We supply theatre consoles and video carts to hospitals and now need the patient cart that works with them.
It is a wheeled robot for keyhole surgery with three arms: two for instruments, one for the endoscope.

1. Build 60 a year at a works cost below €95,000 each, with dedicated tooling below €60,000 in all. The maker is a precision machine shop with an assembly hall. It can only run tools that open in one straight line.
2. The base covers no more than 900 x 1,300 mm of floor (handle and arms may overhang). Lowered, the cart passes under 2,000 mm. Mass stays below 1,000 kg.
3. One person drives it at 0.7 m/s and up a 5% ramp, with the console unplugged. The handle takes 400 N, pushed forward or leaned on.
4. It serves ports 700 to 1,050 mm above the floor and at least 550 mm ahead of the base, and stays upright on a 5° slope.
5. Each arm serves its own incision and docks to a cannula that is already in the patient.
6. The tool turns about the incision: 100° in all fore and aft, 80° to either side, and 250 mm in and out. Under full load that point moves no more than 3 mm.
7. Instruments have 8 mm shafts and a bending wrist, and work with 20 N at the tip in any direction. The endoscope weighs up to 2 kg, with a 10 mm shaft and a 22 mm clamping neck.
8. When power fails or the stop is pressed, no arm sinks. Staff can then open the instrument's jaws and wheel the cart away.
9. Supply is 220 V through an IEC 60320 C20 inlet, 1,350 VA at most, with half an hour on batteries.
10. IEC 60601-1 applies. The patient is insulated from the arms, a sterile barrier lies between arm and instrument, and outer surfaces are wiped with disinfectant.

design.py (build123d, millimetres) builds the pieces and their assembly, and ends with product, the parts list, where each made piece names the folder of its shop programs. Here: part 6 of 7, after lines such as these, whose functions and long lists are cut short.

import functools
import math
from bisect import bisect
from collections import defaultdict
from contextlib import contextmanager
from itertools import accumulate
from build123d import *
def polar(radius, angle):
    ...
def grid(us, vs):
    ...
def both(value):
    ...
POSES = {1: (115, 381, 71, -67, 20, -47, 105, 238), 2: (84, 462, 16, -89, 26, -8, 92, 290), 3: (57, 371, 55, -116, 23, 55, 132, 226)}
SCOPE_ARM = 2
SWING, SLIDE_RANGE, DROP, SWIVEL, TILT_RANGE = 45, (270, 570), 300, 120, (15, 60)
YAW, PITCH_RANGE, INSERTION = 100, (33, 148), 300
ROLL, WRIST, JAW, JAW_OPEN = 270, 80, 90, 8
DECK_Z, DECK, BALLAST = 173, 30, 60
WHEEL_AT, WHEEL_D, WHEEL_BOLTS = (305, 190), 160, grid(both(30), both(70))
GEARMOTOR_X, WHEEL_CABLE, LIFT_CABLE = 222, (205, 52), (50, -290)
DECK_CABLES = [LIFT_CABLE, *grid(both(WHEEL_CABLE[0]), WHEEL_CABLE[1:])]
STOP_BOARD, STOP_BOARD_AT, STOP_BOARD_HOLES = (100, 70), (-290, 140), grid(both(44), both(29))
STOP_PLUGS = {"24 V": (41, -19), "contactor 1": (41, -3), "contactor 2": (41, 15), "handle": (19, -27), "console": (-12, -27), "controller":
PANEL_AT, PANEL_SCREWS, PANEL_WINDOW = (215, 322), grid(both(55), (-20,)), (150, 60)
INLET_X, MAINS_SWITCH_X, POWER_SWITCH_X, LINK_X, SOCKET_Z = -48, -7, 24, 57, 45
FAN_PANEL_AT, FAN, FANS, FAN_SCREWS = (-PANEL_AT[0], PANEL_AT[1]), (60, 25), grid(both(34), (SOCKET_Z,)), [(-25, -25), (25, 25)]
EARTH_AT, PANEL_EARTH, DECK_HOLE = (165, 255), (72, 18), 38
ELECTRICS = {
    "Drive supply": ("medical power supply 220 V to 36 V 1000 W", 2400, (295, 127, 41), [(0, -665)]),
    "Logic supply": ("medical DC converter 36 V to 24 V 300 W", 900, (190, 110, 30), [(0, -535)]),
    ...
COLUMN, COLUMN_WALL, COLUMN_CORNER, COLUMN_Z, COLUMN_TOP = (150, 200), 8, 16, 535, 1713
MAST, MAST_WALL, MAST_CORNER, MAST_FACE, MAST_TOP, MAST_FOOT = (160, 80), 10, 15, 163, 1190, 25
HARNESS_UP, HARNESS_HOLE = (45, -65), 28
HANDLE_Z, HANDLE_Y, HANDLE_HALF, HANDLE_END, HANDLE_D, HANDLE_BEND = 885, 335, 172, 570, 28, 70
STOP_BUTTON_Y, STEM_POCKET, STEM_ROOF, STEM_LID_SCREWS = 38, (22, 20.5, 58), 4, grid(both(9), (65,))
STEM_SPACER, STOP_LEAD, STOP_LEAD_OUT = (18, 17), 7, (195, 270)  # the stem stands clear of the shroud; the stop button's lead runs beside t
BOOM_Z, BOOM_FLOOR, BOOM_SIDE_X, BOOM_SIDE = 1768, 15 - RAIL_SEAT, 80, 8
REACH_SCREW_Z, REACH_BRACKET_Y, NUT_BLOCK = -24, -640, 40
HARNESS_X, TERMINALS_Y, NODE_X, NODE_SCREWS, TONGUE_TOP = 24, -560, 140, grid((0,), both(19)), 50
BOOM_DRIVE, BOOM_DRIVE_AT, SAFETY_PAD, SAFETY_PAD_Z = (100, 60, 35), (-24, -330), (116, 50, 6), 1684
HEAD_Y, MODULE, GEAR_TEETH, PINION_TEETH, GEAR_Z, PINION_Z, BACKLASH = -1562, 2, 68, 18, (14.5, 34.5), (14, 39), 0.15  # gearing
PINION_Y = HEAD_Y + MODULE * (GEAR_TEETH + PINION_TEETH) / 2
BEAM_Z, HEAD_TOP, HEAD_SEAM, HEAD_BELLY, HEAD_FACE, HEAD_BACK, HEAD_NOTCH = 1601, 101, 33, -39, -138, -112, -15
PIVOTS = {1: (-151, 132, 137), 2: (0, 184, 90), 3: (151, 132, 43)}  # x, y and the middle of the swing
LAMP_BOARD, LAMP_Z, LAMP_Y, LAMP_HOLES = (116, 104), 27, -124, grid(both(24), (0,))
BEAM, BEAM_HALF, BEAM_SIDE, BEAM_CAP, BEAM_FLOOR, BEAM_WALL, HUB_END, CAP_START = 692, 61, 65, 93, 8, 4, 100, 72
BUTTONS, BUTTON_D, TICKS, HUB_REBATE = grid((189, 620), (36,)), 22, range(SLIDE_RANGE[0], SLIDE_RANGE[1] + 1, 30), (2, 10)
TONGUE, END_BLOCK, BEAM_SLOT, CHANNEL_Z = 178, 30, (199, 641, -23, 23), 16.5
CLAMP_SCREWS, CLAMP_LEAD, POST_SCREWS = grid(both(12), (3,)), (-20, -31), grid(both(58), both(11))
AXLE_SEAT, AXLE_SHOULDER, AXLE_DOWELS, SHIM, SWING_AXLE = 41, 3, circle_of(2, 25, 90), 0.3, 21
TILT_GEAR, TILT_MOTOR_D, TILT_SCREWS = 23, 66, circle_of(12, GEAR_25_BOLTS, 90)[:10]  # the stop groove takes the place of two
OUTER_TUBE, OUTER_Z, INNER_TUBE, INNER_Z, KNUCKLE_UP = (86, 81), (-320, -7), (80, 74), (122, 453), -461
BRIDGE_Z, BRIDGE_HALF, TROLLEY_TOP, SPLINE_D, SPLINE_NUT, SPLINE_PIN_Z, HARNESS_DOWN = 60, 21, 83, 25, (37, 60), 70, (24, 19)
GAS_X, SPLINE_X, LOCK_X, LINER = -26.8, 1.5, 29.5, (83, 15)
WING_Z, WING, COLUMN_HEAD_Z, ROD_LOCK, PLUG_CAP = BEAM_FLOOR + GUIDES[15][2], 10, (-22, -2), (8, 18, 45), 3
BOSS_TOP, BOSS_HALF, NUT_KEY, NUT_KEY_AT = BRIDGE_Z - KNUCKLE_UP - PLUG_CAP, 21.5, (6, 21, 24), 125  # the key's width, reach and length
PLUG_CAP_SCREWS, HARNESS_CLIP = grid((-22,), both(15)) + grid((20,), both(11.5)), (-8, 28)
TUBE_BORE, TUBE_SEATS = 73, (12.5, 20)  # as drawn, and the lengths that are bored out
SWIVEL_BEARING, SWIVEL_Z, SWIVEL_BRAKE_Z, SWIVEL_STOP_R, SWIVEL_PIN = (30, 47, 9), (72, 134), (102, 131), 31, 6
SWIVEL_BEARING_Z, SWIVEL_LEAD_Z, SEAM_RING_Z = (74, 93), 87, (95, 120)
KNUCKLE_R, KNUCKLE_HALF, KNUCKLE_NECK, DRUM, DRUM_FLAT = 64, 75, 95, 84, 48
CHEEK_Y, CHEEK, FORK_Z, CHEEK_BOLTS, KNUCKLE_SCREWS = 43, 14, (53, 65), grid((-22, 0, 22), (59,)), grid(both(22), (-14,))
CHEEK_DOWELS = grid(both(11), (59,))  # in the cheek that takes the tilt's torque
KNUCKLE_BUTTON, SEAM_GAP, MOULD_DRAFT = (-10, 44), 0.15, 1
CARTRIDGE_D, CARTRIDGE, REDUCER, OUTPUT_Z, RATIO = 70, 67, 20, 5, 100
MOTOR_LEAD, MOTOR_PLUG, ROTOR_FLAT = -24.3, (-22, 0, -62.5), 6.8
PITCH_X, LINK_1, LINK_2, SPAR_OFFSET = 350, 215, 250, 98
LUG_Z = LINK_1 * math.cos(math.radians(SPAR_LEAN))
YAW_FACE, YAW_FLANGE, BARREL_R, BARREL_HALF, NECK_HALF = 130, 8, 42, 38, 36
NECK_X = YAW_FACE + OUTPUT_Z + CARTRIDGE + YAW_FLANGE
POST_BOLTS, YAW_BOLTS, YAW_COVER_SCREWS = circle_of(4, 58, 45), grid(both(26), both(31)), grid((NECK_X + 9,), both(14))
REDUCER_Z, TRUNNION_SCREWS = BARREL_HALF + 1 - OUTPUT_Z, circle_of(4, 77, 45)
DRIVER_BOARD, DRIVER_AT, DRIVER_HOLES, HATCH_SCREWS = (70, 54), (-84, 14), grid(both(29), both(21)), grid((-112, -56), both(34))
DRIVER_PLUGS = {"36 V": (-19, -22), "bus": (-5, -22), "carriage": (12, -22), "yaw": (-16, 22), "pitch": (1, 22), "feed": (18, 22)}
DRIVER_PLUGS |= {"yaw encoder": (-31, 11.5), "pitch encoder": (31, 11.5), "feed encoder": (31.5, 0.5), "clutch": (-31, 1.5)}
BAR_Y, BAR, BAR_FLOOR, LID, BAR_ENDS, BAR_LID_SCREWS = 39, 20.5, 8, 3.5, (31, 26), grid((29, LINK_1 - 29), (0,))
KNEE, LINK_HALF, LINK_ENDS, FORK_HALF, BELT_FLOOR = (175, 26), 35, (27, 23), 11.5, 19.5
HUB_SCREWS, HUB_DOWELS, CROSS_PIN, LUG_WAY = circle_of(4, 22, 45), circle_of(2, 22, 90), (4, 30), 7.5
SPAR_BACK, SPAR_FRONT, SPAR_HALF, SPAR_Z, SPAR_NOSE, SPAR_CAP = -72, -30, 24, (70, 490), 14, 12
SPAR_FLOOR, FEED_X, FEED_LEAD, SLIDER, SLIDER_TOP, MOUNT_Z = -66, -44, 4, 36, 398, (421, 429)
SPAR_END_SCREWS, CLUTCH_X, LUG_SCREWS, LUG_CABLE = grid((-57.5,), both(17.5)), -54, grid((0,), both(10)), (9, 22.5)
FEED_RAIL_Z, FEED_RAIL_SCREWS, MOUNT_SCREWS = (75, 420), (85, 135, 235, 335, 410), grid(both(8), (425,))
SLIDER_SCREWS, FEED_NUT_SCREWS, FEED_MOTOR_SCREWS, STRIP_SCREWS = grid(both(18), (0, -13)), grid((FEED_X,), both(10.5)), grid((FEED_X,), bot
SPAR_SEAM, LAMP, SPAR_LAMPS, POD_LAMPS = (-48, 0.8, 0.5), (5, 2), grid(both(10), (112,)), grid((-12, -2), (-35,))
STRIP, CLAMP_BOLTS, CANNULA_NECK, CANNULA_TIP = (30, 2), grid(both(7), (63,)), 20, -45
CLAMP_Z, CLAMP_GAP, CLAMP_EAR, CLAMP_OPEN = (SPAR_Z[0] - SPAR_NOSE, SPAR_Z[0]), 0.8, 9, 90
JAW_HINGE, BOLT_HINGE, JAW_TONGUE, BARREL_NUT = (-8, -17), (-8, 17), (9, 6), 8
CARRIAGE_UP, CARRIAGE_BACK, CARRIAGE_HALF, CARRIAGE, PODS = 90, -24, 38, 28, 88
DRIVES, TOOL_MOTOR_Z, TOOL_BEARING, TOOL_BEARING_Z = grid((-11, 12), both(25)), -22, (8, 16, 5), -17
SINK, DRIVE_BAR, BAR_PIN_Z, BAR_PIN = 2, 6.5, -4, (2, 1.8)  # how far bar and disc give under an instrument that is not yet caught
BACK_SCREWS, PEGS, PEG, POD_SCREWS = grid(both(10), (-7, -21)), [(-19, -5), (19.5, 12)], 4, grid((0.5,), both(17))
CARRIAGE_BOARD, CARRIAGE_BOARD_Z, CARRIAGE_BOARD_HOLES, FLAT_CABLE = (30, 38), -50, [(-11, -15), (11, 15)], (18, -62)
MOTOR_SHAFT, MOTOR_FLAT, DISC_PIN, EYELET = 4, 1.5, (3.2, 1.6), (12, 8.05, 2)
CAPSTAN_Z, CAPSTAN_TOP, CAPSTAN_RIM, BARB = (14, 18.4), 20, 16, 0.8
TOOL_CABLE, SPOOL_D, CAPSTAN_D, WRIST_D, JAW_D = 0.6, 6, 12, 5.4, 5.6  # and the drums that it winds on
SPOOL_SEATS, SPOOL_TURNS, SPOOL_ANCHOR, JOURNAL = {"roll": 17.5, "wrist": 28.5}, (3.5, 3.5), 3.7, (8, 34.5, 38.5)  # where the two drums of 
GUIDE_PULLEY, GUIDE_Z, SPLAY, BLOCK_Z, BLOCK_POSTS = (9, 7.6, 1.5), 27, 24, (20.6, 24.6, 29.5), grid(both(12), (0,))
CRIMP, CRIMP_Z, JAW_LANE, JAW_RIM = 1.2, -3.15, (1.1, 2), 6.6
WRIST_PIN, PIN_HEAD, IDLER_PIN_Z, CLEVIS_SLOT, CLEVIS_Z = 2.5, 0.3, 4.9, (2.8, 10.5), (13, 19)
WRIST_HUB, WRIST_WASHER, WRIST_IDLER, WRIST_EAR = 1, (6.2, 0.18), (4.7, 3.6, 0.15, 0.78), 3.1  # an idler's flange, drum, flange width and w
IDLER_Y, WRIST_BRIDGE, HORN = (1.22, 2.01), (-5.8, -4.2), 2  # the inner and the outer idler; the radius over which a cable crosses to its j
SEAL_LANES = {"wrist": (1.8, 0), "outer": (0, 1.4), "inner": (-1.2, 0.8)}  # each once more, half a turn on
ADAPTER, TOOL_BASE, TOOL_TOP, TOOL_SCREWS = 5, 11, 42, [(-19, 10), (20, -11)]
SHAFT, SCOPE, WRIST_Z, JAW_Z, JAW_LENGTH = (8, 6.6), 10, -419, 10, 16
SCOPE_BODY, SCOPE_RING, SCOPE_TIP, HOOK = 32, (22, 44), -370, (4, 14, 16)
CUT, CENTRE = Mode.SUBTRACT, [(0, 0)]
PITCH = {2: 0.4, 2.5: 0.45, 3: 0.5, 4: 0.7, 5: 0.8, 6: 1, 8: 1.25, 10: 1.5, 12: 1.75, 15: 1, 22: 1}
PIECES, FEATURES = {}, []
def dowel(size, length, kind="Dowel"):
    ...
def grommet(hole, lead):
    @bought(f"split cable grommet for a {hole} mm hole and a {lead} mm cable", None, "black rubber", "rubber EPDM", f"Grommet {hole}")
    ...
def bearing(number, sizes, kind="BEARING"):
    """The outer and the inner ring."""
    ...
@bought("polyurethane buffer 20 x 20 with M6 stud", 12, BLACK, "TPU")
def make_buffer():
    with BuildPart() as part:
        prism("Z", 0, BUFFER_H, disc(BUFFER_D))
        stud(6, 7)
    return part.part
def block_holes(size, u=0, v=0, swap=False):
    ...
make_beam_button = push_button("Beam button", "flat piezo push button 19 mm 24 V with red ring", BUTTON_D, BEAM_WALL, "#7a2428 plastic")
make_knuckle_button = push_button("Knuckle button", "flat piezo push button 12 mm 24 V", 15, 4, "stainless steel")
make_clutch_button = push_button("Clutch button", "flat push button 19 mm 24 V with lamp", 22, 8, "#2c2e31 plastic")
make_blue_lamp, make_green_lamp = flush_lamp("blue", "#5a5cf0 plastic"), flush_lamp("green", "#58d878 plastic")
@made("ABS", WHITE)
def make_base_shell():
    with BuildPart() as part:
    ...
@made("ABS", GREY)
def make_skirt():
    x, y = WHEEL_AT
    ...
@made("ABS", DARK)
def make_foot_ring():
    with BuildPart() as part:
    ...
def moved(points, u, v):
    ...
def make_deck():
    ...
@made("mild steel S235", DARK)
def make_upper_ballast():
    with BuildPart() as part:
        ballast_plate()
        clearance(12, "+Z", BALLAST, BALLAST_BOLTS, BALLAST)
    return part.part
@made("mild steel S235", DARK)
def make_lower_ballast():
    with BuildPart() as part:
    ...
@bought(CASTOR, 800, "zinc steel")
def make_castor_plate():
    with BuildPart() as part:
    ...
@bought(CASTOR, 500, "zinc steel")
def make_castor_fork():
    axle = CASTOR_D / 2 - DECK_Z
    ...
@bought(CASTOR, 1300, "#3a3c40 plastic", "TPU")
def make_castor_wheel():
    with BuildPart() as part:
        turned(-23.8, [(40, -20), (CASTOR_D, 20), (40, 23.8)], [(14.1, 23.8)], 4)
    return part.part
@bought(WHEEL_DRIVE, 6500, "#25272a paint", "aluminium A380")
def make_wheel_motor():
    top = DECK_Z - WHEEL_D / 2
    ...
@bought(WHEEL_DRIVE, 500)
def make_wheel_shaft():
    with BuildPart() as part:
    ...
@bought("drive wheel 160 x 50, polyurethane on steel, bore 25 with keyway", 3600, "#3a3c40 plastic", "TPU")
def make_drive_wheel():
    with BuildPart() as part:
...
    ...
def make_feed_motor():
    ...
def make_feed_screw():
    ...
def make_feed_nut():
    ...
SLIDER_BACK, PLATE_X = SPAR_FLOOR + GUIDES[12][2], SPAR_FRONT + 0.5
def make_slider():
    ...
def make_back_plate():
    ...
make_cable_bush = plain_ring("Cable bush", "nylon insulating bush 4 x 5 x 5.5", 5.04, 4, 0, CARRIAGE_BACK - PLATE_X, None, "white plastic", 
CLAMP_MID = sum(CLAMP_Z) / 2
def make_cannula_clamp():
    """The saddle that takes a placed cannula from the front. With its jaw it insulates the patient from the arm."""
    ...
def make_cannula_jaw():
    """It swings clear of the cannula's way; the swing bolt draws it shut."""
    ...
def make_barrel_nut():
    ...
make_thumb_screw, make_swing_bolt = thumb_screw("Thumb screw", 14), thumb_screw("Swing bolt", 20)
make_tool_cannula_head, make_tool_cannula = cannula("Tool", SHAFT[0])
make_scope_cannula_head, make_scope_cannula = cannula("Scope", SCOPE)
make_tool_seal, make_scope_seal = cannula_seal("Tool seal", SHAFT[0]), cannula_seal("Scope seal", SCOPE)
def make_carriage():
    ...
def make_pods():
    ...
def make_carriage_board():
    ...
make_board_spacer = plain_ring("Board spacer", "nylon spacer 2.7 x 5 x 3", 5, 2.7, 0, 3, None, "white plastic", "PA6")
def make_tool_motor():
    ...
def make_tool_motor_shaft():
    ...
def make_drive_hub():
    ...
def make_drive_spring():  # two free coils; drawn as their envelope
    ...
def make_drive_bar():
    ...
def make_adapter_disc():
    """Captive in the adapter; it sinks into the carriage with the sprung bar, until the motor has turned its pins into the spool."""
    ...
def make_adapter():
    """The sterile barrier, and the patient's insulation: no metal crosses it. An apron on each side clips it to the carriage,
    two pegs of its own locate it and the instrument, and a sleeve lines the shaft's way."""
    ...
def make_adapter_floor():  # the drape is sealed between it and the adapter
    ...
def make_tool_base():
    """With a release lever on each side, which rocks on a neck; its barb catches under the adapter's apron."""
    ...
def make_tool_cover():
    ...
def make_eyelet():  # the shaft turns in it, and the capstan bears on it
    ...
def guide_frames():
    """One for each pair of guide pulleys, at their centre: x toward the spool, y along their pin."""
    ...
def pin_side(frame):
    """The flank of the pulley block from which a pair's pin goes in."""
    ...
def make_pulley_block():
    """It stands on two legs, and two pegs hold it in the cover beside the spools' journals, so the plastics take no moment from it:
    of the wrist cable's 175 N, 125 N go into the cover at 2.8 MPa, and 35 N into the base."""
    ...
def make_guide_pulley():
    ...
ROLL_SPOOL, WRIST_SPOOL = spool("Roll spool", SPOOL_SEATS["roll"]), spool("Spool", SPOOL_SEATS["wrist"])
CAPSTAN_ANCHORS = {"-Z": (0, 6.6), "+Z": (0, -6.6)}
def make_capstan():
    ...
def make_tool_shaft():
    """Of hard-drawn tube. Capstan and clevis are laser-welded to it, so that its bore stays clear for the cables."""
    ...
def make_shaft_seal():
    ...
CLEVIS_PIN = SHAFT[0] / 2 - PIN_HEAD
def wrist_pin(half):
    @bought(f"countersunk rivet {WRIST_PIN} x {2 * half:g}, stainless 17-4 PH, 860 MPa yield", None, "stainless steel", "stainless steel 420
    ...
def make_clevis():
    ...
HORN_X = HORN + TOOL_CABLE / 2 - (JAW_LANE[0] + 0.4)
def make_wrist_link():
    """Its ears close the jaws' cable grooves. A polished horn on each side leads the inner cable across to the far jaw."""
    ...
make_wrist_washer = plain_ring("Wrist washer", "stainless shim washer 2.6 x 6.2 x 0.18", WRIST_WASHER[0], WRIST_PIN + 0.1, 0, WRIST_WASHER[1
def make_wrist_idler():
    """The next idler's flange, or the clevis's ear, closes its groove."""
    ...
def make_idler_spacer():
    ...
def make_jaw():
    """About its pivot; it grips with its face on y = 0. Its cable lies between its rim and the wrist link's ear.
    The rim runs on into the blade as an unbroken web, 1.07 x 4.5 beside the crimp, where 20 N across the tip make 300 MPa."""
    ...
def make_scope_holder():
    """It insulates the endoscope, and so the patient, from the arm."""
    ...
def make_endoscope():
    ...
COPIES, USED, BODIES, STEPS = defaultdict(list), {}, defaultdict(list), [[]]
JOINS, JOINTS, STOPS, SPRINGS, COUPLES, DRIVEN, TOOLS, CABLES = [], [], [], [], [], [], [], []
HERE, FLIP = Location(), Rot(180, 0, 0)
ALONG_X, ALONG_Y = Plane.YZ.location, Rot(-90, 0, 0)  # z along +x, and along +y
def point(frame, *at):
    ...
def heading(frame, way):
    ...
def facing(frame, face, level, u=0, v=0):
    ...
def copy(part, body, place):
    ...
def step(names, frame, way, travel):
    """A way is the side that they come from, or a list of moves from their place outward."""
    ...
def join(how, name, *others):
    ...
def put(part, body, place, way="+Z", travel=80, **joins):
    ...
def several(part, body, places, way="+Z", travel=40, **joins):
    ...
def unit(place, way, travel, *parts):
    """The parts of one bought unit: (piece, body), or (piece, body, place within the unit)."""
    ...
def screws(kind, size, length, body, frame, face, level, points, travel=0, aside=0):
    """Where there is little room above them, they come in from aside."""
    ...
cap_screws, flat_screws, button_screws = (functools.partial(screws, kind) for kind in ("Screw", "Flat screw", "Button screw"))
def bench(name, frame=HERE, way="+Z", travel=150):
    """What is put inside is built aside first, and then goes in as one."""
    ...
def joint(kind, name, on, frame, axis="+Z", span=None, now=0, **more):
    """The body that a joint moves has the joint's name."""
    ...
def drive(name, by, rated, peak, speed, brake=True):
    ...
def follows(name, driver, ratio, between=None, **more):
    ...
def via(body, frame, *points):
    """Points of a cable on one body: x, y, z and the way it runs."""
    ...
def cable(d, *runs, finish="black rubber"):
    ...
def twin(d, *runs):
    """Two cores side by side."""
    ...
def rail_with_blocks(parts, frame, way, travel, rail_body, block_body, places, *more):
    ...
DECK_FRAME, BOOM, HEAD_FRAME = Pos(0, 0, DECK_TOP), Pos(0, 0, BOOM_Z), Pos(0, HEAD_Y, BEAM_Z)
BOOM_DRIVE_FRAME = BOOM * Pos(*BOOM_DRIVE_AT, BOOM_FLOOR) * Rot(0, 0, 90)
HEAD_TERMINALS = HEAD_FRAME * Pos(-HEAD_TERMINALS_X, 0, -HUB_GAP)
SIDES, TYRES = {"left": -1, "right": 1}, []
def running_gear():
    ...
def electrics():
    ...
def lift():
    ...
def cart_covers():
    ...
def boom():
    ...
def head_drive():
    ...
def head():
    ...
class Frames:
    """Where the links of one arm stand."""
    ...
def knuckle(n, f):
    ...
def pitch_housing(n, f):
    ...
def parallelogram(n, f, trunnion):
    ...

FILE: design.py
def insertion(n, f, last):
    spar, feed, spindle = f"spar {n}", f"insertion {n}", f"feed screw {n}"
    put(make_spar, spar, f.spar)
    put(make_lug, spar, last, "-X", 20)
    flat_screws(5, 16, spar, f.spar, "+X", SPAR_FLOOR, moved(LUG_SCREWS, 0, LUG_Z))
    level = SLIDER_TOP - POSES[n][7]
    rail_with_blocks(feed_guide(), f.spar * Plane((SPAR_FLOOR, 0, 0), (0, 0, 1), (1, 0, 0)).location, "+Z", 45, spar, feed, [level])
    put(make_slider, feed, f.slider, "+X", 30)
    cap_screws(3, 10, feed, f.slider, "+X", SPAR_FRONT - STRIP[1] - 15, block_holes(12, swap=True))
    axis = f.spar * Pos(FEED_X, 0, 0)
    with bench(f"feed drive {n}", f.spar, "+Z", 440):
        mount = put(make_feed_mount, spar, f.spar)
        motor = unit(axis, "+Z", 380, (make_feed_motor, spar), (make_feed_screw, spindle))
        flat_screws(2.5, 12, spar, f.spar, "-Z", MOUNT_Z[0], FEED_MOTOR_SCREWS)
        put(make_stop_ring, spar, axis * Pos(0, 0, MOUNT_Z[0] - 5), "-Z", 370, glue=mount)
    flat_screws(3, 10, spar, f.spar, "-X", SPAR_BACK, grid((0,), FEED_RAIL_SCREWS) + MOUNT_SCREWS)
    nut = put(make_feed_nut, feed, axis * Pos(0, 0, level - SLIDER / 2), "-Z", level - 30)
    flat_screws(3, 10, feed, f.slider, "-Z", -SLIDER / 2 - 5, FEED_NUT_SCREWS)
    with bench(f"nose {n}", f.spar, "-Z", 30):
        nose = put(make_spar_nose, spar, f.spar)
        put(make_feed_bush, spar, axis * Pos(0, 0, SPAR_Z[0]), press=nose)
        put(make_stop_ring, spar, axis * Pos(0, 0, SPAR_Z[0]), glue=nose)
    cap_screws(3, 16, spar, f.spar, "-Z", SPAR_Z[0] - SPAR_NOSE + 5, SPAR_END_SCREWS)
    strip = put(make_strip, spar, f.spar, "+X", 10)
    several(make_blue_lamp, spar, [facing(f.spar, "+X", SPAR_FRONT, *p) for p in SPAR_LAMPS], travel=5, glue=strip)
    flat_screws(3, 6, spar, f.spar, "+X", SPAR_FRONT, STRIP_SCREWS)
    cap = put(make_spar_cap, spar, f.spar, travel=20)
    cap_screws(3, 12, spar, f.spar, "+Z", SPAR_Z[1] + SPAR_CAP - 6, SPAR_END_SCREWS)
    put(make_clutch_button, spar, f.spar * Pos(CLUTCH_X, 0, SPAR_Z[1] + SPAR_CAP), travel=15, glue=cap)
    if n == SCOPE_ARM:
        put(make_cable_hook, spar, f.spar * Pos(HOOK_AT[0], SPAR_HALF, HOOK_AT[1]), "+Y", 20, glue=cap)
    put(make_cannula_clamp, spar, f.spar, "+X", 20)
    cap_screws(4, 16, spar, f.spar, "+X", SPAR_FRONT + 8, CLAMP_BOLTS, 40)
    joint("slide", feed, spar, f.slider * Pos(SLIDER_BACK, 0, 0), "-Z", (0, INSERTION), POSES[n][7])
    joint("hinge", spindle, spar, axis * Pos(0, 0, MOUNT_Z[1]))
    follows(spindle, feed, 360 / FEED_LEAD, (motor[1], nut), unit=True)
    drive(feed, motor, 70, 200, 150)

def tool_drive(n, name, frame):
    feed, disc_body, catch, seat = f"insertion {n}", f"{name} disc", f"{name} catch", TOOL_BEARING_Z + TOOL_BEARING[2]
    with bench(f"{name} drive", frame, "-Z", 40):
        motor = unit(frame, "+Z", 0, (make_tool_motor, feed), (make_tool_motor_shaft, disc_body))
        hub = put(make_drive_hub, disc_body, frame, travel=15)
        screws("Set screw", 2.5, 3, disc_body, frame, "+X", MOTOR_FLAT + 3, [(0, TOOL_BEARING_Z - 2.2)])
        outer, inner = unit(frame * Pos(0, 0, TOOL_BEARING_Z), "+Z", 25, *zip(bearing("688", TOOL_BEARING), (feed, disc_body)))
        spring = put(make_drive_spring, disc_body, frame * Pos(0, 0, seat), travel=20)
        bar = put(make_drive_bar, catch, frame, travel=15)
        pin = put(dowel(2, 12), disc_body, facing(frame, "+Y", -6, 0, BAR_PIN_Z), travel=18, press=hub)
    join("press", inner, hub)
    joint("hinge", disc_body, feed, frame * Pos(0, 0, TOOL_BEARING_Z))
    joint("slide", catch, disc_body, frame * Pos(0, 0, BAR_PIN_Z), "-Z", (0, SINK))
    STOPS.append({"joint": catch, "at": 0, "between": [bar, pin]})
    SPRINGS.append({"copy": spring, "from": [disc_body, point(frame, 0, 0, seat)], "to": [catch, point(frame, 0, 0, -DRIVE_BAR)]})
    return motor, outer


def wrist_idlers(body, tip, sides, z, clevis):
    for half in sides:
        for y in IDLER_Y:
            step([copy(make_wrist_idler, body, facing(half, "+Y", y, 0, z))], tip, "+X", 10)
    put(wrist_pin(CLEVIS_PIN), body, facing(tip, "+Y", 0, 0, z), travel=12, stake=clevis)


def jaw_cable(bodies, half, side):
    """From the seal to a jaw's crimp: in an S over two idlers, the outer ones on side 1, and on side -1 the inner ones and the horn."""
    (roll, wrist, jaw), (_, drum, lip, width), lane = bodies, WRIST_IDLER, JAW_LANE[0] + 0.4
    r, y, bend = (drum + TOOL_CABLE) / 2, IDLER_Y[side > 0] + (lip + width) / 2, HORN + TOOL_CABLE / 2
    flank, slope = half * Rot(0, 0, 90 - 90 * side), math.degrees(math.asin(2 * r / IDLER_PIN_Z))
    cos, sin = polar(1, slope)
    run = via(roll, flank, *((*SEAL_LANES["outer" if side > 0 else "inner"], CLEVIS_Z[1] + z, "-Z") for z in (6, 0)))
    run += via(roll, flank, (-r, y, IDLER_PIN_Z, "-Z"), (-r * cos, y, IDLER_PIN_Z - r * sin, (sin, 0, -cos)), (r * cos, y, r * sin, (sin, 0, -cos)), (r, y, 0, "-Z"))
    if side < 0:
        low = WRIST_BRIDGE[0]
        lean = math.degrees(math.asin((r + bend) / math.hypot(HORN_X, low)) - math.atan2(HORN_X, -low))
        cos, sin = polar(1, lean)
        run += via(wrist, flank, (r * cos, y, -r * sin, (-sin, 0, -cos)), (HORN_X - bend * cos, 2.1, low + bend * sin, (-sin, 0.15, -cos)), (-lane, 2.4, low, (0, 0.18, -1)))
    drum_r = (JAW_D + TOOL_CABLE) / 2
    return run + via(jaw, half * Pos(0, 0, -JAW_Z) * Rot(JAW_OPEN, 0, 0), (lane, side * drum_r, 0, "-Z"), (lane, 1 + side * 0.4, CRIMP_Z, (0, -side, 0)))


def instrument(n, f):
    feed, frame = f"insertion {n}", f.carriage
    geared = lambda drum: (drum + TOOL_CABLE) / (SPOOL_D + TOOL_CABLE)
    axes = {f"roll {n}": (360, geared(CAPSTAN_D)), f"wrist {n}": (300, geared(WRIST_D)), f"first jaw {n}": (300, geared(JAW_D)), f"second jaw {n}": (300, geared(JAW_D))}
    spool_torque = 0.012 * 84 * 0.66  # the motor's N m, its gearing, and what gears and cable pass on
    roll, wrist, *jaws = axes
    places = [frame * Pos(*p) for p in DRIVES]
    with bench(f"carriage {n}", frame, "+X", 40):
        carriage = put(make_carriage, feed, frame)
        for (name, (speed, ratio)), place, (x, y) in zip(axes.items(), places, DRIVES):
            motor, outer = tool_drive(n, name, place)
            screws("Set screw", 3, 5, feed, frame, "+Y" if y > 0 else "-Y", math.copysign(CARRIAGE_HALF - 0.02, y), [(x, TOOL_MOTOR_Z - 3)])
            join("glue", carriage, outer, motor[0])
            follows(f"{name} disc", name, round(ratio, 3), cable=True)
            drive(name, motor, round(spool_torque * ratio, 2), round(1.5 * spool_torque * ratio, 2), speed, False)
        plate = put(make_back_plate, feed, frame, "-X", 20)
        put(make_cable_bush, feed, facing(frame, "+X", PLATE_X, *FLAT_CABLE), "-Z", 10, press=plate)
        flat_screws(4, 12, feed, frame, "-X", PLATE_X, BACK_SCREWS)
    flat_screws(3, 12, feed, f.slider, "+X", CARRIAGE_BACK, SLIDER_SCREWS)
    board = frame * Pos(CARRIAGE_BACK + 3, 0, CARRIAGE_BOARD_Z) * ALONG_X
    several(make_board_spacer, feed, [board * Pos(*p, -3) for p in CARRIAGE_BOARD_HOLES], travel=60)
    put(make_carriage_board, feed, board, travel=60)
    cap_screws(2.5, 10, feed, board, "+Z", 1.6, CARRIAGE_BOARD_HOLES)
    pods = put(make_pods, feed, frame, [(0, 0, -58), (60, 0, 0)])
    for face, y in zip(("-Y", "+Y"), both(CARRIAGE_HALF - 1)):
        several(make_green_lamp, feed, [facing(frame, face, y, *p) for p in POD_LAMPS], travel=5, glue=pods)
    cap_screws(3, 8, feed, frame, "-Z", -CARRIAGE - 3, POD_SCREWS, travel=70)
    with bench(f"adapter {n}", frame, travel=45):
        adapter = put(make_adapter, feed, frame)
        discs = {name: put(make_adapter_disc, f"{name} catch", place, "-Z", 45) for name, place in zip(axes, places)}
        floor = put(make_adapter_floor, feed, frame, "-Z", 45, glue=adapter)
        STOPS.extend({"joint": f"{name} catch", "at": SINK, "between": [discs[name], floor]} for name in axes)

    tip = frame * Pos(0, 0, WRIST_Z)
    with bench(f"instrument {n}", frame, travel=420):
        base = put(make_tool_base, feed, frame)
        for name, place in zip(axes, places):
            for part in ROLL_SPOOL if name == roll else WRIST_SPOOL:
                put(part, f"{name} disc", place, travel=15)
            cap_screws(3, 25 if name == roll else 12, f"{name} disc", place, "+Z", JOURNAL[2] - 3.5, CENTRE)
        with bench(f"shaft {n}", frame, travel=450):
            shaft = put(make_tool_shaft, roll, frame)
            put(make_capstan, roll, frame, travel=20, weld=shaft)
            clevis = put(make_clevis, roll, tip, "-Z", 15, weld=shaft)
        put(make_shaft_seal, roll, tip * Pos(0, 0, CLEVIS_Z[1]), travel=440, press=shaft)
        with bench(f"pulley block {n}", frame, travel=25):
            holder = put(make_pulley_block, feed, frame)
            put(make_eyelet, feed, frame * Pos(0, 0, CAPSTAN_TOP), "-Z", 10, glue=holder)
            for centre in guide_frames():
                for y in (-GUIDE_PULLEY[2] - 0.03, 0.03):
                    step([copy(make_guide_pulley, feed, frame * facing(centre, "+Y", y))], frame, "+Z", 12)
                side = pin_side(centre)
                put(dowel(2, 8), feed, frame * facing(centre, "+Y" if side > 0 else "-Y", -2.7 * side), travel=14, press=holder)
        flat_screws(3, 12, feed, frame, "-Z", ADAPTER, BLOCK_POSTS)
        with bench(f"instrument cover {n}", frame, travel=40):
            cover = put(make_tool_cover, feed, frame)
            several(make_insert, feed, [facing(frame, "-Z", TOOL_BASE, *p) for p in TOOL_SCREWS], travel=10, press=cover)
            put(make_pivot_cap, feed, frame * Pos(0, 0, TOOL_TOP), travel=10, press=cover)
        flat_screws(3, 10, feed, frame, "-Z", ADAPTER, TOOL_SCREWS)
        sides = [tip * Rot(0, 0, turn) for turn in (0, 180)]
        step([copy(make_idler_spacer, roll, facing(tip, "+Y", 0, 0, IDLER_PIN_Z))], tip, "+X", 10)
        wrist_idlers(roll, tip, sides, IDLER_PIN_Z, clevis)
        with bench(f"wrist {n}", tip, "-Z", 15):
            link = put(make_wrist_link, wrist, tip)
            with bench(f"jaws {n}", tip, "-Z", 15):
                for half, jaw in zip(sides, jaws):
                    pivot = half * Pos(0, 0, -JAW_Z)
                    put(make_jaw, jaw, pivot * Rot(JAW_OPEN, 0, 0), "+X", 10)
                    joint("hinge", jaw, wrist, pivot, "+X", both(JAW), JAW_OPEN)
            put(wrist_pin(WRIST_EAR), wrist, facing(tip, "+X", 0, 0, -JAW_Z), travel=10, stake=link)
        for half in sides:
            step([copy(make_wrist_washer, roll, facing(half, "+Y", WRIST_HUB + 0.02))], tip, "+X", 10)
        wrist_idlers(roll, tip, sides, 0, clevis)
    join("snap", adapter, carriage), join("snap", base, adapter)
    joint("hinge", roll, feed, frame * Pos(0, 0, TOOL_BASE), "+Z", both(ROLL))
    joint("hinge", wrist, roll, tip, "+Y", both(WRIST))
    TOOLS.append({"on": link, "at": point(tip, 0, 0, -JAW_Z - JAW_LENGTH), "payload_kg": 2})

    # The cables are 0.6 tungsten rope, 8 x 19, which breaks at 560 N; 20 N at the tip pulls 175 N in the wrist's, and the motor's peak 300 N.
    # Each spool pulls one way or the other by a pair; their turns round the drums are left out
    # A jaw's two cables pass the wrist's pin on opposite sides, so bending the wrist winds up of one what it pays out of the other, within 0.1 mm.
    # That turns the jaw by 0.68 of the wrist's angle, which the controller cancels with the jaw's spool; left out
    # A new instrument is homed by turning its roll gently to the end of its cables' wrap.
    pitch = lambda drum: (drum + TOOL_CABLE) / 2
    x, y = DRIVES[0]
    for side, face in zip((-1, 1), CAPSTAN_ANCHORS):
        across, seat = lambda r: polar(side * r, math.degrees(math.atan2(y, x)) + 90), SPOOL_SEATS["roll"]
        leave = via(f"{roll} disc", places[0], (*across(pitch(SPOOL_D)), seat + 2.2 * side, (-x, -y, 0)))
        cable(TOOL_CABLE, leave, via(roll, frame, (*across(pitch(CAPSTAN_D)), sum(CAPSTAN_Z) / 2 + 1.4 * side, (-x, -y, 0))), finish="stainless steel")
    over = pitch(GUIDE_PULLEY[1])
    for name, place, centre in zip((wrist, *jaws), places[1:], guide_frames()):
        way = heading(centre, "-X")
        for side in (-1, 1):
            leave = via(f"{name} disc", place, (*heading(centre, (0, side * pitch(SPOOL_D), 0))[:2], SPOOL_SEATS["wrist"] + 2.2 * side, way))
            offset = side * (GUIDE_PULLEY[2] / 2 + 0.03)
            down = via(feed, frame * centre, (2, offset, over, "-X"), (0, offset, over, "-X"), (-over, offset, 0, "-Z"))
            if name == wrist:
                sealed = via(roll, tip, *((side * SEAL_LANES["wrist"][0], 0, CLEVIS_Z[1] + z, "-Z") for z in (6, 0)))
                end = sealed + via(name, tip, (side * pitch(WRIST_D), 0, 0, "-Z"), (side * 0.4, 0, CRIMP_Z, (-side, 0, 0)))
            else:
                end = jaw_cable((roll, wrist, name), sides[jaws.index(name)], side)
            cable(TOOL_CABLE, leave, down, end, finish="stainless steel")


def cannula_in_clamp(n, f, head_part, tube, seal):
    spar, saddle, gate, bolt, knob = f"spar {n}", f"Cannula clamp-{n}", f"cannula jaw {n}", f"swing bolt {n}", f"bolt knob {n}"
    with bench(f"cannula {n}", f.spar, "+X", 40):
        bowl = put(head_part, spar, f.spar)
        put(tube, spar, f.spar, "-Z", 35, weld=bowl)
        put(seal, spar, f.spar * Pos(0, 0, SPAR_Z[0] + 16), travel=12, press=bowl)
    jaw, pivot = put(make_cannula_jaw, gate, f.spar, "+X", 30), f.spar * Pos(*BOLT_HINGE, CLAMP_MID)
    put(dowel(4, SPAR_NOSE, "Grooved pin"), spar, f.spar * Pos(*JAW_HINGE, CLAMP_Z[0]), "-Z", 18, press=saddle)
    put(make_barrel_nut, bolt, pivot, "-Z", 18)
    seated = facing(pivot, "+X", CLAMP_EAR - BOLT_HINGE[0])
    thumb = put(make_swing_bolt, knob, seated, travel=25)
    loose = {knob: 720}
    joint("screw", knob, bolt, seated, "+Z", (0, loose[knob]), pitch=PITCH[4])
    joint("hinge", bolt, spar, pivot, "+Z", (0, CLAMP_OPEN), after=loose, holds_by=[thumb, jaw])
    joint("hinge", gate, spar, f.spar * Pos(*JAW_HINGE, CLAMP_MID), "-Z", (0, CLAMP_OPEN), after={**loose, bolt: CLAMP_OPEN}, holds_by=[thumb, jaw])
    for name, at, pair in ((bolt, 0, [thumb, jaw]), (bolt, CLAMP_OPEN, [thumb, saddle]), (gate, 0, [jaw, bowl]), (gate, CLAMP_OPEN, [jaw, saddle])):
        STOPS.append({"joint": name, "at": at, "between": pair})


def endoscope(n, f):
    feed, frame = f"insertion {n}", f.carriage
    with bench("scope holder", frame, "+X", 40):
        holder = put(make_scope_holder, feed, frame)
        put(make_back_plate, feed, frame, "-X", 20)
        flat_screws(4, 16, feed, frame, "-X", PLATE_X, BACK_SCREWS)
    flat_screws(3, 12, feed, f.slider, "+X", CARRIAGE_BACK, SLIDER_SCREWS)
    scope = put(make_endoscope, feed, frame, travel=400, clamp=holder)
    put(make_thumb_screw, feed, facing(frame, "+Y", 7, SCOPE_RING[1] / 2 + 5, -CARRIAGE / 2), travel=20)
    TOOLS.append({"on": scope, "at": point(frame, 0, 0, 0), "payload_kg": 2})
    for d, y, reach, fall in ((8, 3, 118, 190), (4.8, -3, 80, 195)):  # video and light go on to the vision cart; cut short
        top = Vector(point(frame, 0, y, 127))
        cable(d, via(feed, frame, (0, y, 127, "+Z")), via(feed, Pos(top), (0.55 * reach, -25, 8, "+X"), (reach, -10, -70, "-Z"), (0.8 * reach, 30, -fall, (-0.3, 0.3, -1))))


def arm(n):
    f, swivel, yaw = Frames(n), f"swivel {n}", f"yaw {n}"
    with bench(f"arm {n}", way="-Z", travel=60):
        flange = knuckle(n, f)
        with bench(f"linkage {n}", f.yaw, "+X", 30):
            parallelogram(n, f, pitch_housing(n, f))
        cap_screws(5, 18, yaw, flange, "-Z", 0, YAW_BOLTS, aside=60)
        for turn in (0, 180):
            frame = f.yaw * Rot(turn, 0, 0) * ALONG_X
            put(make_yaw_cover, yaw, frame, "+X", 70)
            cap_screws(3, 8, yaw, frame, "+X", BARREL_HALF + 3, [(y, z) for z, y in YAW_COVER_SCREWS])
    several(dowel(5, 16), swivel, [facing(f.fork, "-Y", 8 - CHEEK_Y, *p) for p in CHEEK_DOWELS], travel=25, press=f"Cheek-{2 * n}")
    for side, face, part in ((1, "+Y", make_knuckle_cover_left), (-1, "-Y", make_knuckle_cover_right)):
        cap_screws(6, 25, swivel, f.fork, face, side * (CHEEK_Y + CHEEK), CHEEK_BOLTS)
        cover = put(part, swivel, f.fork, face, 80)
        cap_screws(4, 10, swivel, f.fork, face, side * (KNUCKLE_HALF - 15), KNUCKLE_SCREWS, 28)
        put(make_knuckle_button, swivel, facing(f.fork, face, side * KNUCKLE_HALF, *KNUCKLE_BUTTON), travel=10, glue=cover)
    cannula_in_clamp(n, f, *((make_scope_cannula_head, make_scope_cannula, make_scope_seal) if n == SCOPE_ARM else (make_tool_cannula_head, make_tool_cannula, make_tool_seal)))
    (endoscope if n == SCOPE_ARM else instrument)(n, f)


# ---------------------------------------------------------------- wiring


def sockets(name, x=0, k=0, way="in"):
    """A lead that leaves the row of sockets of a box on the deck."""
    _, _, (_, long, high), places = ELECTRICS[name]
    at = DECK_FRAME * Pos(*places[k]) * Pos(x, long / 2 - 6, high - 12)
    points = [(0, 0, 0, "+Z"), (0, 0, 22, "+Z")] if way == "out" else [(0, 0, 22, "-Z"), (0, 0, 0, "-Z")]
    return via("base", at, *points)


def cart_wiring():
    out, into = functools.partial(sockets, way="out"), sockets
    deck = lambda *points: via("base", DECK_FRAME, *points)
    panel = lambda x, depth, way: deck((PANEL_AT[0] + x, PANEL_AT[1] - depth, SOCKET_Z, way))
    board = lambda plug, way: via("base", DECK_FRAME * Pos(*STOP_BOARD_AT), (*STOP_PLUGS[plug], 22, way))
    cable(7, panel(INLET_X, 55, "-Y"), deck((PANEL_AT[0] - 15, 240, SOCKET_Z, "+X")), panel(MAINS_SWITCH_X, 25, "+Y"))
    cable(7, panel(MAINS_SWITCH_X + 6, 25, "-Y"), deck((232, 150, 60, "-Y"), (180, 40, 60, "-Y"), (175, -520, 75, "-Y")), into("Drive supply", 90))
    earth, bond = deck((EARTH_AT[0], EARTH_AT[1] - 4.5, 1, "+Y")), (PANEL_AT[0] + PANEL_EARTH[0], PANEL_AT[1] - 1, PANEL_EARTH[1] - 4.5, "+Z")
    cable(3, panel(INLET_X - 12, 55, "-Y"), deck((EARTH_AT[0] - 4, 232, 22, "-Z")), earth, finish="#8fae2a plastic")
    cable(3, deck((EARTH_AT[0] + 4.5, EARTH_AT[1], 1, "+X"), (270, 275, 6, "+X"), bond), finish="#8fae2a plastic")
    cable(8, out("Drive supply", 40), deck((110, -420, 90, "+Y")), into("Charger", 45))
    for k, x in enumerate((25, -25)):
        cable(8, out("Battery", 0, k), deck((7 * x, -40, 130, (-x, -25, 0))), into("Charger", x))
    cable(6, out("Charger", -45), deck((-115, -330, 85, "-Y")), into("Logic supply", -50))
    cable(5, out("Logic supply", 0), deck((-20, -420, 85, "+Y")), into("Controller", -20))
    cable(5, out("Logic supply", -25), deck((-160, -300, 95, "+Y"), (-175, 40, 60, "+Y")), board("24 V", "-Z"))
    cable(8, out("Charger", 8), deck((130, -90, 100, (1, 1, 0))), into("Contactor", -8))
    cable(8, out("Contactor", 8), into("Contactor", 8, 1))
    cable(8, out("Contactor", -8, 1), deck((250, 130, 110, "-Y"), (215, 30, 125, "-Y"), (215, -350, 125, "-Y"), (215, -480, 95, "-Y")), into("Fuse block", -30))
    cable(5, out("Logic supply", 30), deck((150, -545, 75, "+X")), into("Fuse block", -20))
    for x, z in FANS:
        cable(3, out("Logic supply", -45 - x / 8), deck((-120, -300, 110, "+Y"), (-150, -20, 125, (-1, 1, 0)), (-235, 130, 110, "+Y"), (-235, 275, 100, "+Y"), (FAN_PANEL_AT[0] + x, FAN_PANEL_AT[1] - FAN[1] / 2, z + FAN[0] / 2, "-Z")))
    for k in (0, 1):  # each contactor's coil and mirror contact
        cable(4, board(f"contactor {k + 1}", "+Z"), deck((-190 + 6 * k, 40, 95, (1, -2, 0)), (-130, -110 - 8 * k, 70, (1, -1, 0)), (130, -110 - 8 * k, 70, (1, 1, 0)), (190 - 6 * k, 40, 95, (1, 2, 0))), into("Contactor", 0, k))
    cable(4, panel(LINK_X + 6, 28, "-Y"), deck((262, 150, 30, "-Y"), (170, 20, 20, (-1, -2, 0)), (120, -135, 55, "-X"), (-120, -135, 55, "-X"), (-200, 40, 70, (-1, 2, 0))), board("console", "-Z"))  # the console's stop loop
    cable(5, board("controller", "+Z"), deck((-215, 100, 95, (1, -1, 0)), (-180, 10, 105, "-Y"), (-140, -290, 80, (1, -2, 0))), into("Controller", -50))  # watchdog, reset and grips
    cable(6, panel(LINK_X, 28, "-Y"), deck((250, 150, 45, "-Y"), (160, 30, 30, "-Y"), (150, -260, 60, "-Y")), into("Controller", 55))
    cable(4, via("base", Pos(STOP_LEAD, MAST_FACE + MAST[1], HANDLE_Z), (0, STOP_BUTTON_Y - 15, 0, "-Y"), (0, -16, 0, "-Y"), (0, -40, -60, "-Z")), via("base", Pos(0, *STOP_LEAD_OUT), (-30, 0, 40, "-Z"), (-60, 0, 0, "-X"), (-100, 0, 0, "-X")), deck((-220, 130, 60, "-X")), board("handle", "-Z"))
    cable(3, panel(POWER_SWITCH_X, 25, "-Y"), deck((240, 150, 30, "-Y"), (150, 20, 45, "-Y"), (95, -150, 75, (-1, -1, 0))), into("Charger", 16))
    cable(6, out("Fuse block", -10), deck((150, -590, 85, "-X"), (-150, -590, 85, "-X")), into("Tool supply", 30))  # from behind both contactors
    cable(6, out("Tool supply", 10), deck((-150, -605, 100, "+X"), (150, -605, 100, "+X")), into("Fuse block", 19))

    # The right servo drive runs the lift. The left one runs both wheels, through a contactor of its own that needs no console.
    cable(8, out("Fuse block", 10), deck((250, -545, 90, "+Y")), into("Servo drive", -30))
    cable(8, out("Charger", -8), deck((-130, -70, 110, (-1, 1, 0))), into("Contactor", 10, 2))
    cable(8, out("Contactor", -10, 2), deck((-300, 20, 130, "-Y"), (-270, -340, 125, "-Y")), into("Servo drive", 30, 1))
    cable(4, board("travel", "+Z"), deck((-315, 105, 95, (1, -1, 0))), into("Contactor", 0, 2))
    cable(4, board("travel", "+Z"), deck((-330, 95, 115, "-Y"), (-325, -340, 115, "-Y")), into("Servo drive", -35, 1))  # its safe torque off
    for k, side in enumerate((1, -1)):
        cable(5, out("Controller", 35 * side), deck((side * 150, -370, 95, (side, 0, 0))), into("Servo drive", -10 * side, k))
        across = [(-100, -82, 35, "+X"), (100, -82, 35, "+X")] * (side > 0)
        to_wheel = deck((-185 + 9 * (side > 0), -360, 60, "+Y"), *across, (side * 172, 5, 40, "+Y"), (side * WHEEL_CABLE[0], WHEEL_CABLE[1], -5, "-Z"))
        cable(7, out("Servo drive", 10 * side - 10, 1), to_wheel, via("base", HERE, (side * WHEEL_CABLE[0], WHEEL_CABLE[1], WHEEL_D / 2 + 40, "-Z")))
    cable(7, out("Servo drive", 0), deck((170, -352, 45, "-X"), (115, -315, 30, (-2, 1, 0)), (*LIFT_CABLE, -5, "-Z"), (*LIFT_CABLE, -DECK - 4, "-Z")), via("base", HERE, (20, -270, DECK_Z - 50, "+Y")))

    for x in both(HANDLE_HALF):
        way = (-x, 0, 0)
        in_bar = via("base", Pos(0, HANDLE_Y, HANDLE_Z), (x, HANDLE_END - HANDLE_Y, 0, "-Y"), (x, HANDLE_BEND, 0, "-Y"), (x - math.copysign(HANDLE_BEND, x), 0, 0, way), (0.12 * x, 0, -8, way), (0, -8, -1, "-Y"))
        cable(2, in_bar, via("base", Pos(0, MAST_FACE + MAST[1], HANDLE_Z), (0, 60, -1, "-Y"), (0, STOP_BUTTON_Y + 15, -1, "-Y")))

    # The trunk hangs in a loop under the column and lies in a loop in the boom; both are drawn taut
    up = via("lift", Pos(*HARNESS_UP), (0, 0, COLUMN_Z - 60, "+Z"), (0, 0, COLUMN_Z + 400, "+Z")) + via("lift", BOOM, (HARNESS_X, 0, -90, "+Z"), (HARNESS_X, 0, 25, "+Z"))
    boom = lambda *points: via("reach", BOOM, *points)
    socket = lambda x, y, way: boom((x, TERMINALS_Y + y, BOOM_FLOOR + 20, way))
    cable(5, out("Controller", 0), deck((130, -440, 100, (1, -1, 0))), into("Fuse block", 0))  # the bus, which goes on in the trunk
    cable(12, out("Fuse block", 28), deck((180, -440, 125, (-1, 1, 0)), (118, -330, 128, "+Y"), (110, -200, 130, "+Y")), up, boom((HARNESS_X, -440, 90, "-Y")), socket(7, 8, "-Z"))
    cable(12, socket(7, -8, "+Z"), boom((30, -680, 85, "-Y"), (62, -1330, 55, "-Y"), (62, PINION_Y, 64, "-Y"), (0, HEAD_Y, 30, "-Z")), via("head", HEAD_FRAME, (0, 0, 110, "-Z")), via("head", HEAD_TERMINALS, (4, 0, 20, (-1, 0, -2))))
    boom_drive = lambda x, way: via("reach", BOOM_DRIVE_FRAME, (x, BOOM_DRIVE[1] / 2 - 6, BOOM_DRIVE[2] - 12, way))
    cable(7, socket(-8, 8, "+Z"), boom((-20, -470, 70, "+Y")), boom_drive(-28, "-Z"))
    cable(7, boom_drive(-8, "+Z"), boom((-45, -470, 85, "-Y"), (-35, -700, 70, "-Y"), (0, -830, 10, "-Z"), (0, REACH_BRACKET_Y - 170, REACH_SCREW_Z + 18, "-Z")))
    cable(7, boom_drive(12, "+Z"), boom((-55, -470, 100, "-Y"), (-50, -700, 85, "-Y"), (-20, -1200, 55, "-Y"), (-20, -1385, 50, "-Y"), (0, PINION_Y + 44, 70, "-Y")))
    pad = via("lift", HERE, (0, COLUMN[1] / 2, SAFETY_PAD_Z, "-Y"), (0, COLUMN[1] / 2 - 25, SAFETY_PAD_Z, "-Y"), (HARNESS_X, 8, SAFETY_PAD_Z + 10, (0, -1, 1)))
    cable(3, pad)  # it joins the trunk
    cable(4, via("head", HEAD_TERMINALS, (-2, -11, 20, "+Z")), via("head", HEAD_FRAME, (-18, -28, 40, (1, -1, 0)), (0, -60, BEAM_SIDE / 2, "-Y"), (0, -105, BEAM_SIDE / 2, "-Y"), (0, LAMP_Y + 6, LAMP_Z + 14, "-Y")))
    cable(2.5, via("head", HEAD_FRAME, (14, LAMP_Y + 6, LAMP_Z + 14, "+Y"), (3, -103, BEAM_SIDE / 2, "+Y"), (3, -55, BEAM_SIDE / 2, "+Y"), (0, 0, HEAD_BELLY + 34, "-Z")))

def arm_wiring(n):
    f, (x, y, _) = Frames(n), PIVOTS[n]
    swing, slide, drop, swivel, tilt, yaw, pitch, elbow, spar, feed = (f"{name} {n}" for name in ("swing", "slide", "drop", "swivel", "tilt", "yaw", "pitch", "elbow", "spar", "insertion"))
    toward, under = HEAD_FRAME * Rot(0, 0, math.degrees(math.atan2(y, x))), PLATE_UNDER - 9
    beam, trolley, column, fork, drum, housing = (functools.partial(via, *link) for link in ((swing, f.beam), (slide, f.trolley), (drop, f.drop), (swivel, f.fork), (tilt, f.tilt), (yaw, f.pitch)))
    node = lambda x, y, way: beam((NODE_X + x, y, TONGUE_TOP + 10, way))
    driver = lambda plug, way="+Y": housing((DRIVER_AT[0] + DRIVER_PLUGS[plug][0], DRIVER_AT[1] - 8, DRIVER_PLUGS[plug][1], way))
    neck, inside_bar = NECK_X - PITCH_X, BAR_Y + BAR_FLOOR + 8

    # The harness runs unbroken from the head's block to the driver. Leads branch off it over the node, on the trolley, above the swivel, in the fork and before the driver.
    # For the drop it slides through the plug and hangs in a loop inside the inner tube, tied to the plug at its far end.
    # It is coiled along the beam for 300 of travel, and drawn straight there
    under_plug, (down_x, down_y), (clip_x, clip_y) = INNER_Z[1] - TUBE_SEATS[1], HARNESS_DOWN, HARNESS_CLIP
    loop, across = under_plug - 25 - (DROP - POSES[n][2]) / 2, (clip_x - down_x, clip_y - down_y, 0)
    at_clip = column((clip_x - 10, 23.5, under_plug - 12, (-2, -1, 0)))
    on_trolley, above_swivel, in_fork, at_driver = trolley((0, 34, 72, "+X")), column((-27, 17, 170, "-Z")), fork((0, 0, FORK_Z[0] + 2, "-Z")), housing((neck + 24, -2.5, -3, "+X"))
    over_node = beam((TONGUE - 18, -2, 72, "-X"))
    to_the_fork = [
        via("head", HEAD_TERMINALS, (7, 10 * (2 - n), 20, (1, 0, 1))),
        via("head", toward, (8, 0, 16, "-Z"), (18, 0, -6, "-Z"), (42, 0, under, "+X"), (115, math.copysign(14, -x), under, "+X")),
        via("head", HEAD_FRAME * Pos(x, y), (0, -22, under, "+Y"), (0, 0, -12, "+Z"), (0, -1, 4, "+Z"), (0, 12, CHANNEL_Z, "+Y"), (0, 22, CHANNEL_Z, "+Y")),
        beam((45, 0, CHANNEL_Z, "+X"), (TONGUE - 20, 0, CHANNEL_Z, "+X"), (TONGUE - 2, 0, CHANNEL_Z + 18, "+Z"), (TONGUE - 2, 0, 58, "+Z")),
        over_node,
        beam((TONGUE - 36, 16, 72, "+Y"), (TONGUE - 18, 34, 72, "+X"), (TONGUE + 14, 34, 72, "+X")),
        trolley((-72, 34, 72, "+X")),
        on_trolley,
        trolley((21, 29, 62, (0.4, -0.6, -1)), (down_x, down_y + 0.5, 44, (0, -0.2, -1)), (*HARNESS_DOWN, 20, "-Z")),
        column((*HARNESS_DOWN, INNER_Z[1] + 2, "-Z"), (*HARNESS_DOWN, loop + 20, "-Z"), ((down_x + clip_x) / 2, (down_y + clip_y) / 2, loop, across), (*HARNESS_CLIP, loop + 20, "+Z"), (*HARNESS_CLIP, under_plug - 28, "+Z")),
        at_clip,
        column((-27, 17, under_plug - 28, "-Z")),
        above_swivel,
        column((-14, 9, 146, (1, -0.6, -0.2)), (0, 0, SWIVEL_BRAKE_Z[1], "-Z")),
        in_fork,
    ]
    cable(
        6,
        *to_the_fork,
        drum((-24, 4, 38, (1, 0, -0.3)), (0, 4, 37.5, "+X"), (26.5, 4, 26.5, (1, 0, -1)), (39, 3, 9, (1, 0, -1)), (DRUM_FLAT + 12, 0, 0, "+X"), (YAW_FACE - 10, 0, 0, "+X"), (NECK_X - 10, 0, 0, "+X")),
        at_driver,
        driver("36 V"),
    )

    # Brakes, encoders and buttons of the set-up joints
    cable(4, over_node, node(0, -2, (-1, 0, -1)))  # the node's 24 V and bus, and its cores for the joints below
    for side in SIDES.values():
        twin(1, node(10, 10 * side, (1, 0, 0.5)), beam((TONGUE - 10, 6 * side, 46, "-Z"), (TONGUE - 20, 4.5 * side, CHANNEL_Z, "-X"), (45, 4.5 * side, CHANNEL_Z, "-X"), (37, 8 * side, SWING_AXLE + 4, "+Z")))
        for along, z in BUTTONS:
            inside = side * (BEAM_HALF - BEAM_WALL)
            twin(1, node(8, 12 * side, (1, side, 0.8)), beam((TONGUE - 16, 40 * side, 55, (1, side, -0.2)), (TONGUE - 2, inside - 2 * side, 53, "+X"), (along - 8, inside - 2 * side, 53, "+X"), (along, inside - 0.6 * side, z + 7, "-Z")))
        twin(1, in_fork, fork((-22, 0, 43, "-X"), (-42, 8 * side, 42, (0, side, 0)), (-43, 30 * side, 42, (0, side, 0)), (-42, 54 * side, 42, (0, side, 0)), (-32, 63 * side, 43, "+X"), (KNUCKLE_BUTTON[0] - 2, side * (KNUCKLE_HALF - 4.6), KNUCKLE_BUTTON[1], (2, side, 0))))
    over_bridge = lambda x: [(x, 26, 82, (0, -1, 0.4)), (x, 18, TROLLEY_TOP + 1.5, "-Y"), (x, -18, TROLLEY_TOP + 1.5, "-Y")]
    twin(1, on_trolley, trolley(*over_bridge(-15), (CLAMP_LEAD[0], -28, 76, "-Z"), (*CLAMP_LEAD, WING_Z + WING + 4, "-Z"), (*CLAMP_LEAD, WING_Z, "-Z")))
    twin(1, on_trolley, trolley(*over_bridge(20), (20, -30, TROLLEY_TOP - 0.5, (0, -1, -1))))
    twin(1, at_clip, column((-2, 20, under_plug - 7, "+X"), (15, 14, under_plug - 7, (1, -1, 0)), (LOCK_X - 3, 7, under_plug - 5, (1, -1, 1)), (LOCK_X, 5.3, under_plug + 2, "+Z"), (LOCK_X, 5.3, BOSS_TOP - ROD_LOCK[2] - 1, "+Z")))
    twin(1, above_swivel, column((-20, 8, SWIVEL_BRAKE_Z[1], "-Z")))
    twin(1, in_fork, fork((-22, 0, 43, "-X"), (-42, 0, 56, "+Z")), column((41, 0, SWIVEL_LEAD_Z - 5, "+Z"), (35, 0, SWIVEL_LEAD_Z - 0.5, "-X"), (SWIVEL_BEARING[1] / 2, 0, SWIVEL_LEAD_Z - 0.5, "-X")))
    twin(1.5, *to_the_fork, drum((-27, 7, 36, "-Z"), (-21, 7, TILT_MOTOR_D / 2 - 7, (1, 0, -1))))  # the tilt's own cores, in the harness's sheath as far as the fork

    # Yaw and pitch motors with their brakes and encoders, and the lead to the spar; the spar's cores for three more plugs are drawn up to where they enter the sheath
    to_spar = housing((-56, -2, -28, "+X"))
    to_motor = {
        "yaw": housing((neck + 20, -3, 4, "-X"), (neck - 3, -3, 3.5, "-X"), (neck - 10.5, -10, 0, "-Y"), (YAW_FACE + OUTPUT_Z - MOTOR_PLUG[2] - PITCH_X, MOTOR_PLUG[0], 0, "-Y")),
        "pitch": housing((-56, 2, -24, "+X"), (-42, 2, -25, "+X"), (*MOTOR_PLUG[:2], REDUCER_Z + MOTOR_PLUG[2], "+X")),
    }
    for splice, plug in ((at_driver, "bus"), (to_spar, "feed"), (to_spar, "feed encoder"), (to_spar, "clutch")):
        cable(3, splice, driver(plug))
    for axis, run in to_motor.items():
        for plug in (axis, f"{axis} encoder"):
            cable(3, driver(plug, "-Y"), run)
    start = via(spar, f.spar, (SPAR_FLOOR + 1.2, LUG_CABLE[0], LUG_Z + LUG_CABLE[1], "+X"))
    through_links = [
        driver("carriage", "-Y"),
        to_spar,
        housing((-42, -2, -28, "+X"), (-7, 0, -30.5, "+X")),
        via(pitch, f.link, (0, 0, -24, "+Z"), (0, 0, BAR_Y + 3, "+Z"), (26, 10, inside_bar, "+X"), (LINK_1 - 29, 10, inside_bar, "+X"), (LINK_1 - 12, 0, inside_bar, "+X"), (LINK_1, 0, BAR_Y + 4, "-Z"), (LINK_1, 0, 18, "-Z")),
        via(elbow, f.elbow, (16, 2, 5, "+X"), (100, 18, 5, "+X"), (KNEE[0], 30, 3, "+X"), (LINK_2 - 42, 27, 0, "+X"), (LINK_2 - 28, 26, -4, "+X")),
        via(spar, f.spar, *((x, LUG_WAY + 0.4, LUG_Z + LUG_CABLE[1], "+X") for x in (-SPAR_OFFSET, SPAR_BACK))),
        start,
    ]
    cable(4, *through_links)

    # Flat cables to the feed motor, the clutch button and the carriage board; the last has a rolling loop in the spar, drawn straight
    up_the_spar = via(spar, f.spar, *((SPAR_FLOOR + 1.5, LUG_CABLE[0], z, "+Z") for z in (LUG_Z + LUG_CABLE[1] + 4, MOUNT_Z[0] - 5)), (-55, 11.5, MOUNT_Z[0] - 2.6, "+X"), (-48, 17, MOUNT_Z[0], "+Z"), (FEED_X, 11, MOUNT_Z[1] + 30, "+Z"))
    twin(1, start, up_the_spar)
    twin(1, start, up_the_spar, via(spar, f.spar, (-56, 7, SPAR_Z[1] - 6, "+Z"), (CLUTCH_X - 2, 4, SPAR_Z[1] + SPAR_CAP - 8, "+Z")))
    behind = SPAR_FRONT - STRIP[1] - 0.2
    down_the_spar = via(spar, f.spar, *((SPAR_FLOOR + 1.8, LUG_CABLE[0], z, "-Z") for z in (LUG_Z + LUG_CABLE[1] - 4, SPAR_Z[0] + 4)))
    for y, z in SPAR_LAMPS:  # bonded to the back of the strip, where the slider passes over them
        twin(0.3, start, down_the_spar, via(spar, f.spar, (SPAR_FLOOR + 6, y, SPAR_Z[0] + 2, "+X"), (behind - 3, y, SPAR_Z[0] + 2, "+X"), (behind, y, SPAR_Z[0] + 5, "+Z"), (behind, y, z, "+Z")))
    if n != SCOPE_ARM:
        carriage = functools.partial(via, feed, f.carriage)
        plug = lambda y, z, way: carriage((CARRIAGE_BACK + 8, y, CARRIAGE_BOARD_Z + z, way))
        to_board = carriage((-36, *FLAT_CABLE, "+X"), (CARRIAGE_BACK + 2, *FLAT_CABLE, "+X"), (CARRIAGE_BACK + 10, 8, -55, "+Z"))
        twin(1, *through_links, to_board, plug(-5, 15, "-X"))  # unbroken from board to board, in the lead's sheath as far as the spar
        for side in SIDES.values():  # the green lamps share the spar's lamp line
            round_motor = carriage((-17, 15 * side, -37, (-1, 2 * side, 0)), (-20.4, 20 * side, -35, (0, side, 0)), (-20.4, 29 * side, -35, (0, side, 0)), (-16, 34.2 * side, -35, "+X"))
            for x, z in POD_LAMPS:
                twin(0.3, plug(-5, 15, "+X"), round_motor, carriage((x, side * (CARRIAGE_HALF - LAMP[1] - 1.2), z, "+X")))
        for x, y in DRIVES:
            twin(1, plug(math.copysign(11.5, y), math.copysign(5.5, x), "+X"), carriage((CARRIAGE_BACK + 12, 0.4 * y, CARRIAGE_BOARD_Z - 14, "-Z"), (-15, 0.64 * y, -84.5, (25, y, 0)), (x - 3, y, -84.5, "+X"), (x, y, -82, "+Z")))


def build():
    deck = put(make_deck, "base", Pos(0, 0, DECK_Z))
    several(grommet(DECK_HOLE, 7), "base", [facing(HERE, "-Z", DECK_Z, *p) for p in DECK_CABLES], press=deck)
    running_gear()
    lift()
    electrics()
    cart_covers()
    boom()
    head()
    head_drive()
    cart_wiring()
    for n in POSES:
        arm(n)
        arm_wiring(n)


def threads(part):
    """The tapped holes and studs of a bought unit."""
    ends = lambda hole: {"from": list(hole["at"]), "to": [round(a - hole["depth"] * o, 3) for a, o in zip(hole["at"], hole["out"])]}
    return [{"male": hole["kind"] == "stud", "d": hole["d"], "pitch": PITCH[hole["d"]], **ends(hole)} for hole in part.features if hole["kind"] in ("tapped", "stud")]

def listed(name):
    return {**PIECES[name], **({"threads": threads(USED[name])} if "bought" in PIECES[name] and threads(USED[name]) else {})}


if __name__ == "__main__":
    build()
    assembly = Compound(children=[
        *COPIES["Deck"],  # Deck
        *COPIES["Grommet 38"],  # Grommet 38
        *COPIES["Castor plate"],  # Castor plate
        *COPIES["Castor fork"],  # Castor fork
        *COPIES["Castor wheel"],  # Castor wheel
        *COPIES["Screw M8x20"],  # Screw M8x20
        *COPIES["Wheel motor"],  # Wheel motor
        *COPIES["Wheel shaft"],  # Wheel shaft
        *COPIES["Drive wheel"],  # Drive wheel
        *COPIES["Wheel washer"],  # Wheel washer
        *COPIES["Lift motor"],  # Lift motor
        *COPIES["Lift motor output"],  # Lift motor output
        *COPIES["Screw M8x25"],  # Screw M8x25
        *COPIES["Upper ballast"],  # Upper ballast
        *COPIES["Lower ballast"],  # Lower ballast
        *COPIES["Screw M12x110"],  # Screw M12x110
        *COPIES["Thrust housing"],  # Thrust housing
        *COPIES["Thrust sleeve"],  # Thrust sleeve
        *COPIES["Screw M8x30"],  # Screw M8x30
        *COPIES["Lift screw"],  # Lift screw
        *COPIES["Lift nut"],  # Lift nut
        *COPIES["Lift stop washer"],  # Lift stop washer
        *COPIES["Lift stop ring"],  # Lift stop ring
        *COPIES["Mast foot"],  # Mast foot
        *COPIES["Mast"],  # Mast
        *COPIES["Grommet 7"],  # Grommet 7
        *COPIES["Lift rail"],  # Lift rail
        *COPIES["Lift block"],  # Lift block
        *COPIES["Buffer"],  # Buffer
        *COPIES["Carrier"],  # Carrier
        *COPIES["Screw M12x50"],  # Screw M12x50
        *COPIES["Column"],  # Column
        *COPIES["Column floor"],  # Column floor
        *COPIES["Saddle"],  # Saddle
        *COPIES["Safety pad"],  # Safety pad
        *COPIES["Grommet 28"],  # Grommet 28
        *COPIES["Screw M10x25"],  # Screw M10x25
        *COPIES["Drive supply"],  # Drive supply
        *COPIES["Screw M4x10"],  # Screw M4x10
        *COPIES["Logic supply"],  # Logic supply
        *COPIES["Controller"],  # Controller
        *COPIES["Tool supply"],  # Tool supply
        *COPIES["Charger"],  # Charger
        *COPIES["Fuse block"],  # Fuse block
        *COPIES["Servo drive"],  # Servo drive
        *COPIES["Battery"],  # Battery
        *COPIES["Contactor"],  # Contactor
        *COPIES["Standoff M3x10"],  # Standoff M3x10
        *COPIES["Stop board"],  # Stop board
        *COPIES["Screw M3x6"],  # Screw M3x6
        *COPIES["Rear panel"],  # Rear panel
        *COPIES["Mains inlet"],  # Mains inlet
        *COPIES["Mains switch"],  # Mains switch
        *COPIES["Power switch"],  # Power switch
        *COPIES["Link socket"],  # Link socket
        *COPIES["Earth terminal"],  # Earth terminal
        *COPIES["Nut M4"],  # Nut M4
        *COPIES["Release lever"],  # Release lever
        *COPIES["Screw M4x12"],  # Screw M4x12
        *COPIES["Grommet 8"],  # Grommet 8
        *COPIES["Fan panel"],  # Fan panel
        *COPIES["Fan"],  # Fan
        *COPIES["Screw M4x35"],  # Screw M4x35
        *COPIES["Collar rear"],  # Collar rear
        *COPIES["Screw M4x16"],  # Screw M4x16
        *COPIES["Collar front"],  # Collar front
        *COPIES["Insert M3"],  # Insert M3
        *COPIES["Button screw M3x8"],  # Button screw M3x8
        *COPIES["Standoff M4x12"],  # Standoff M4x12
        *COPIES["Shroud left"],  # Shroud left
        *COPIES["Shroud tie"],  # Shroud tie
        *COPIES["Button screw M4x8"],  # Button screw M4x8
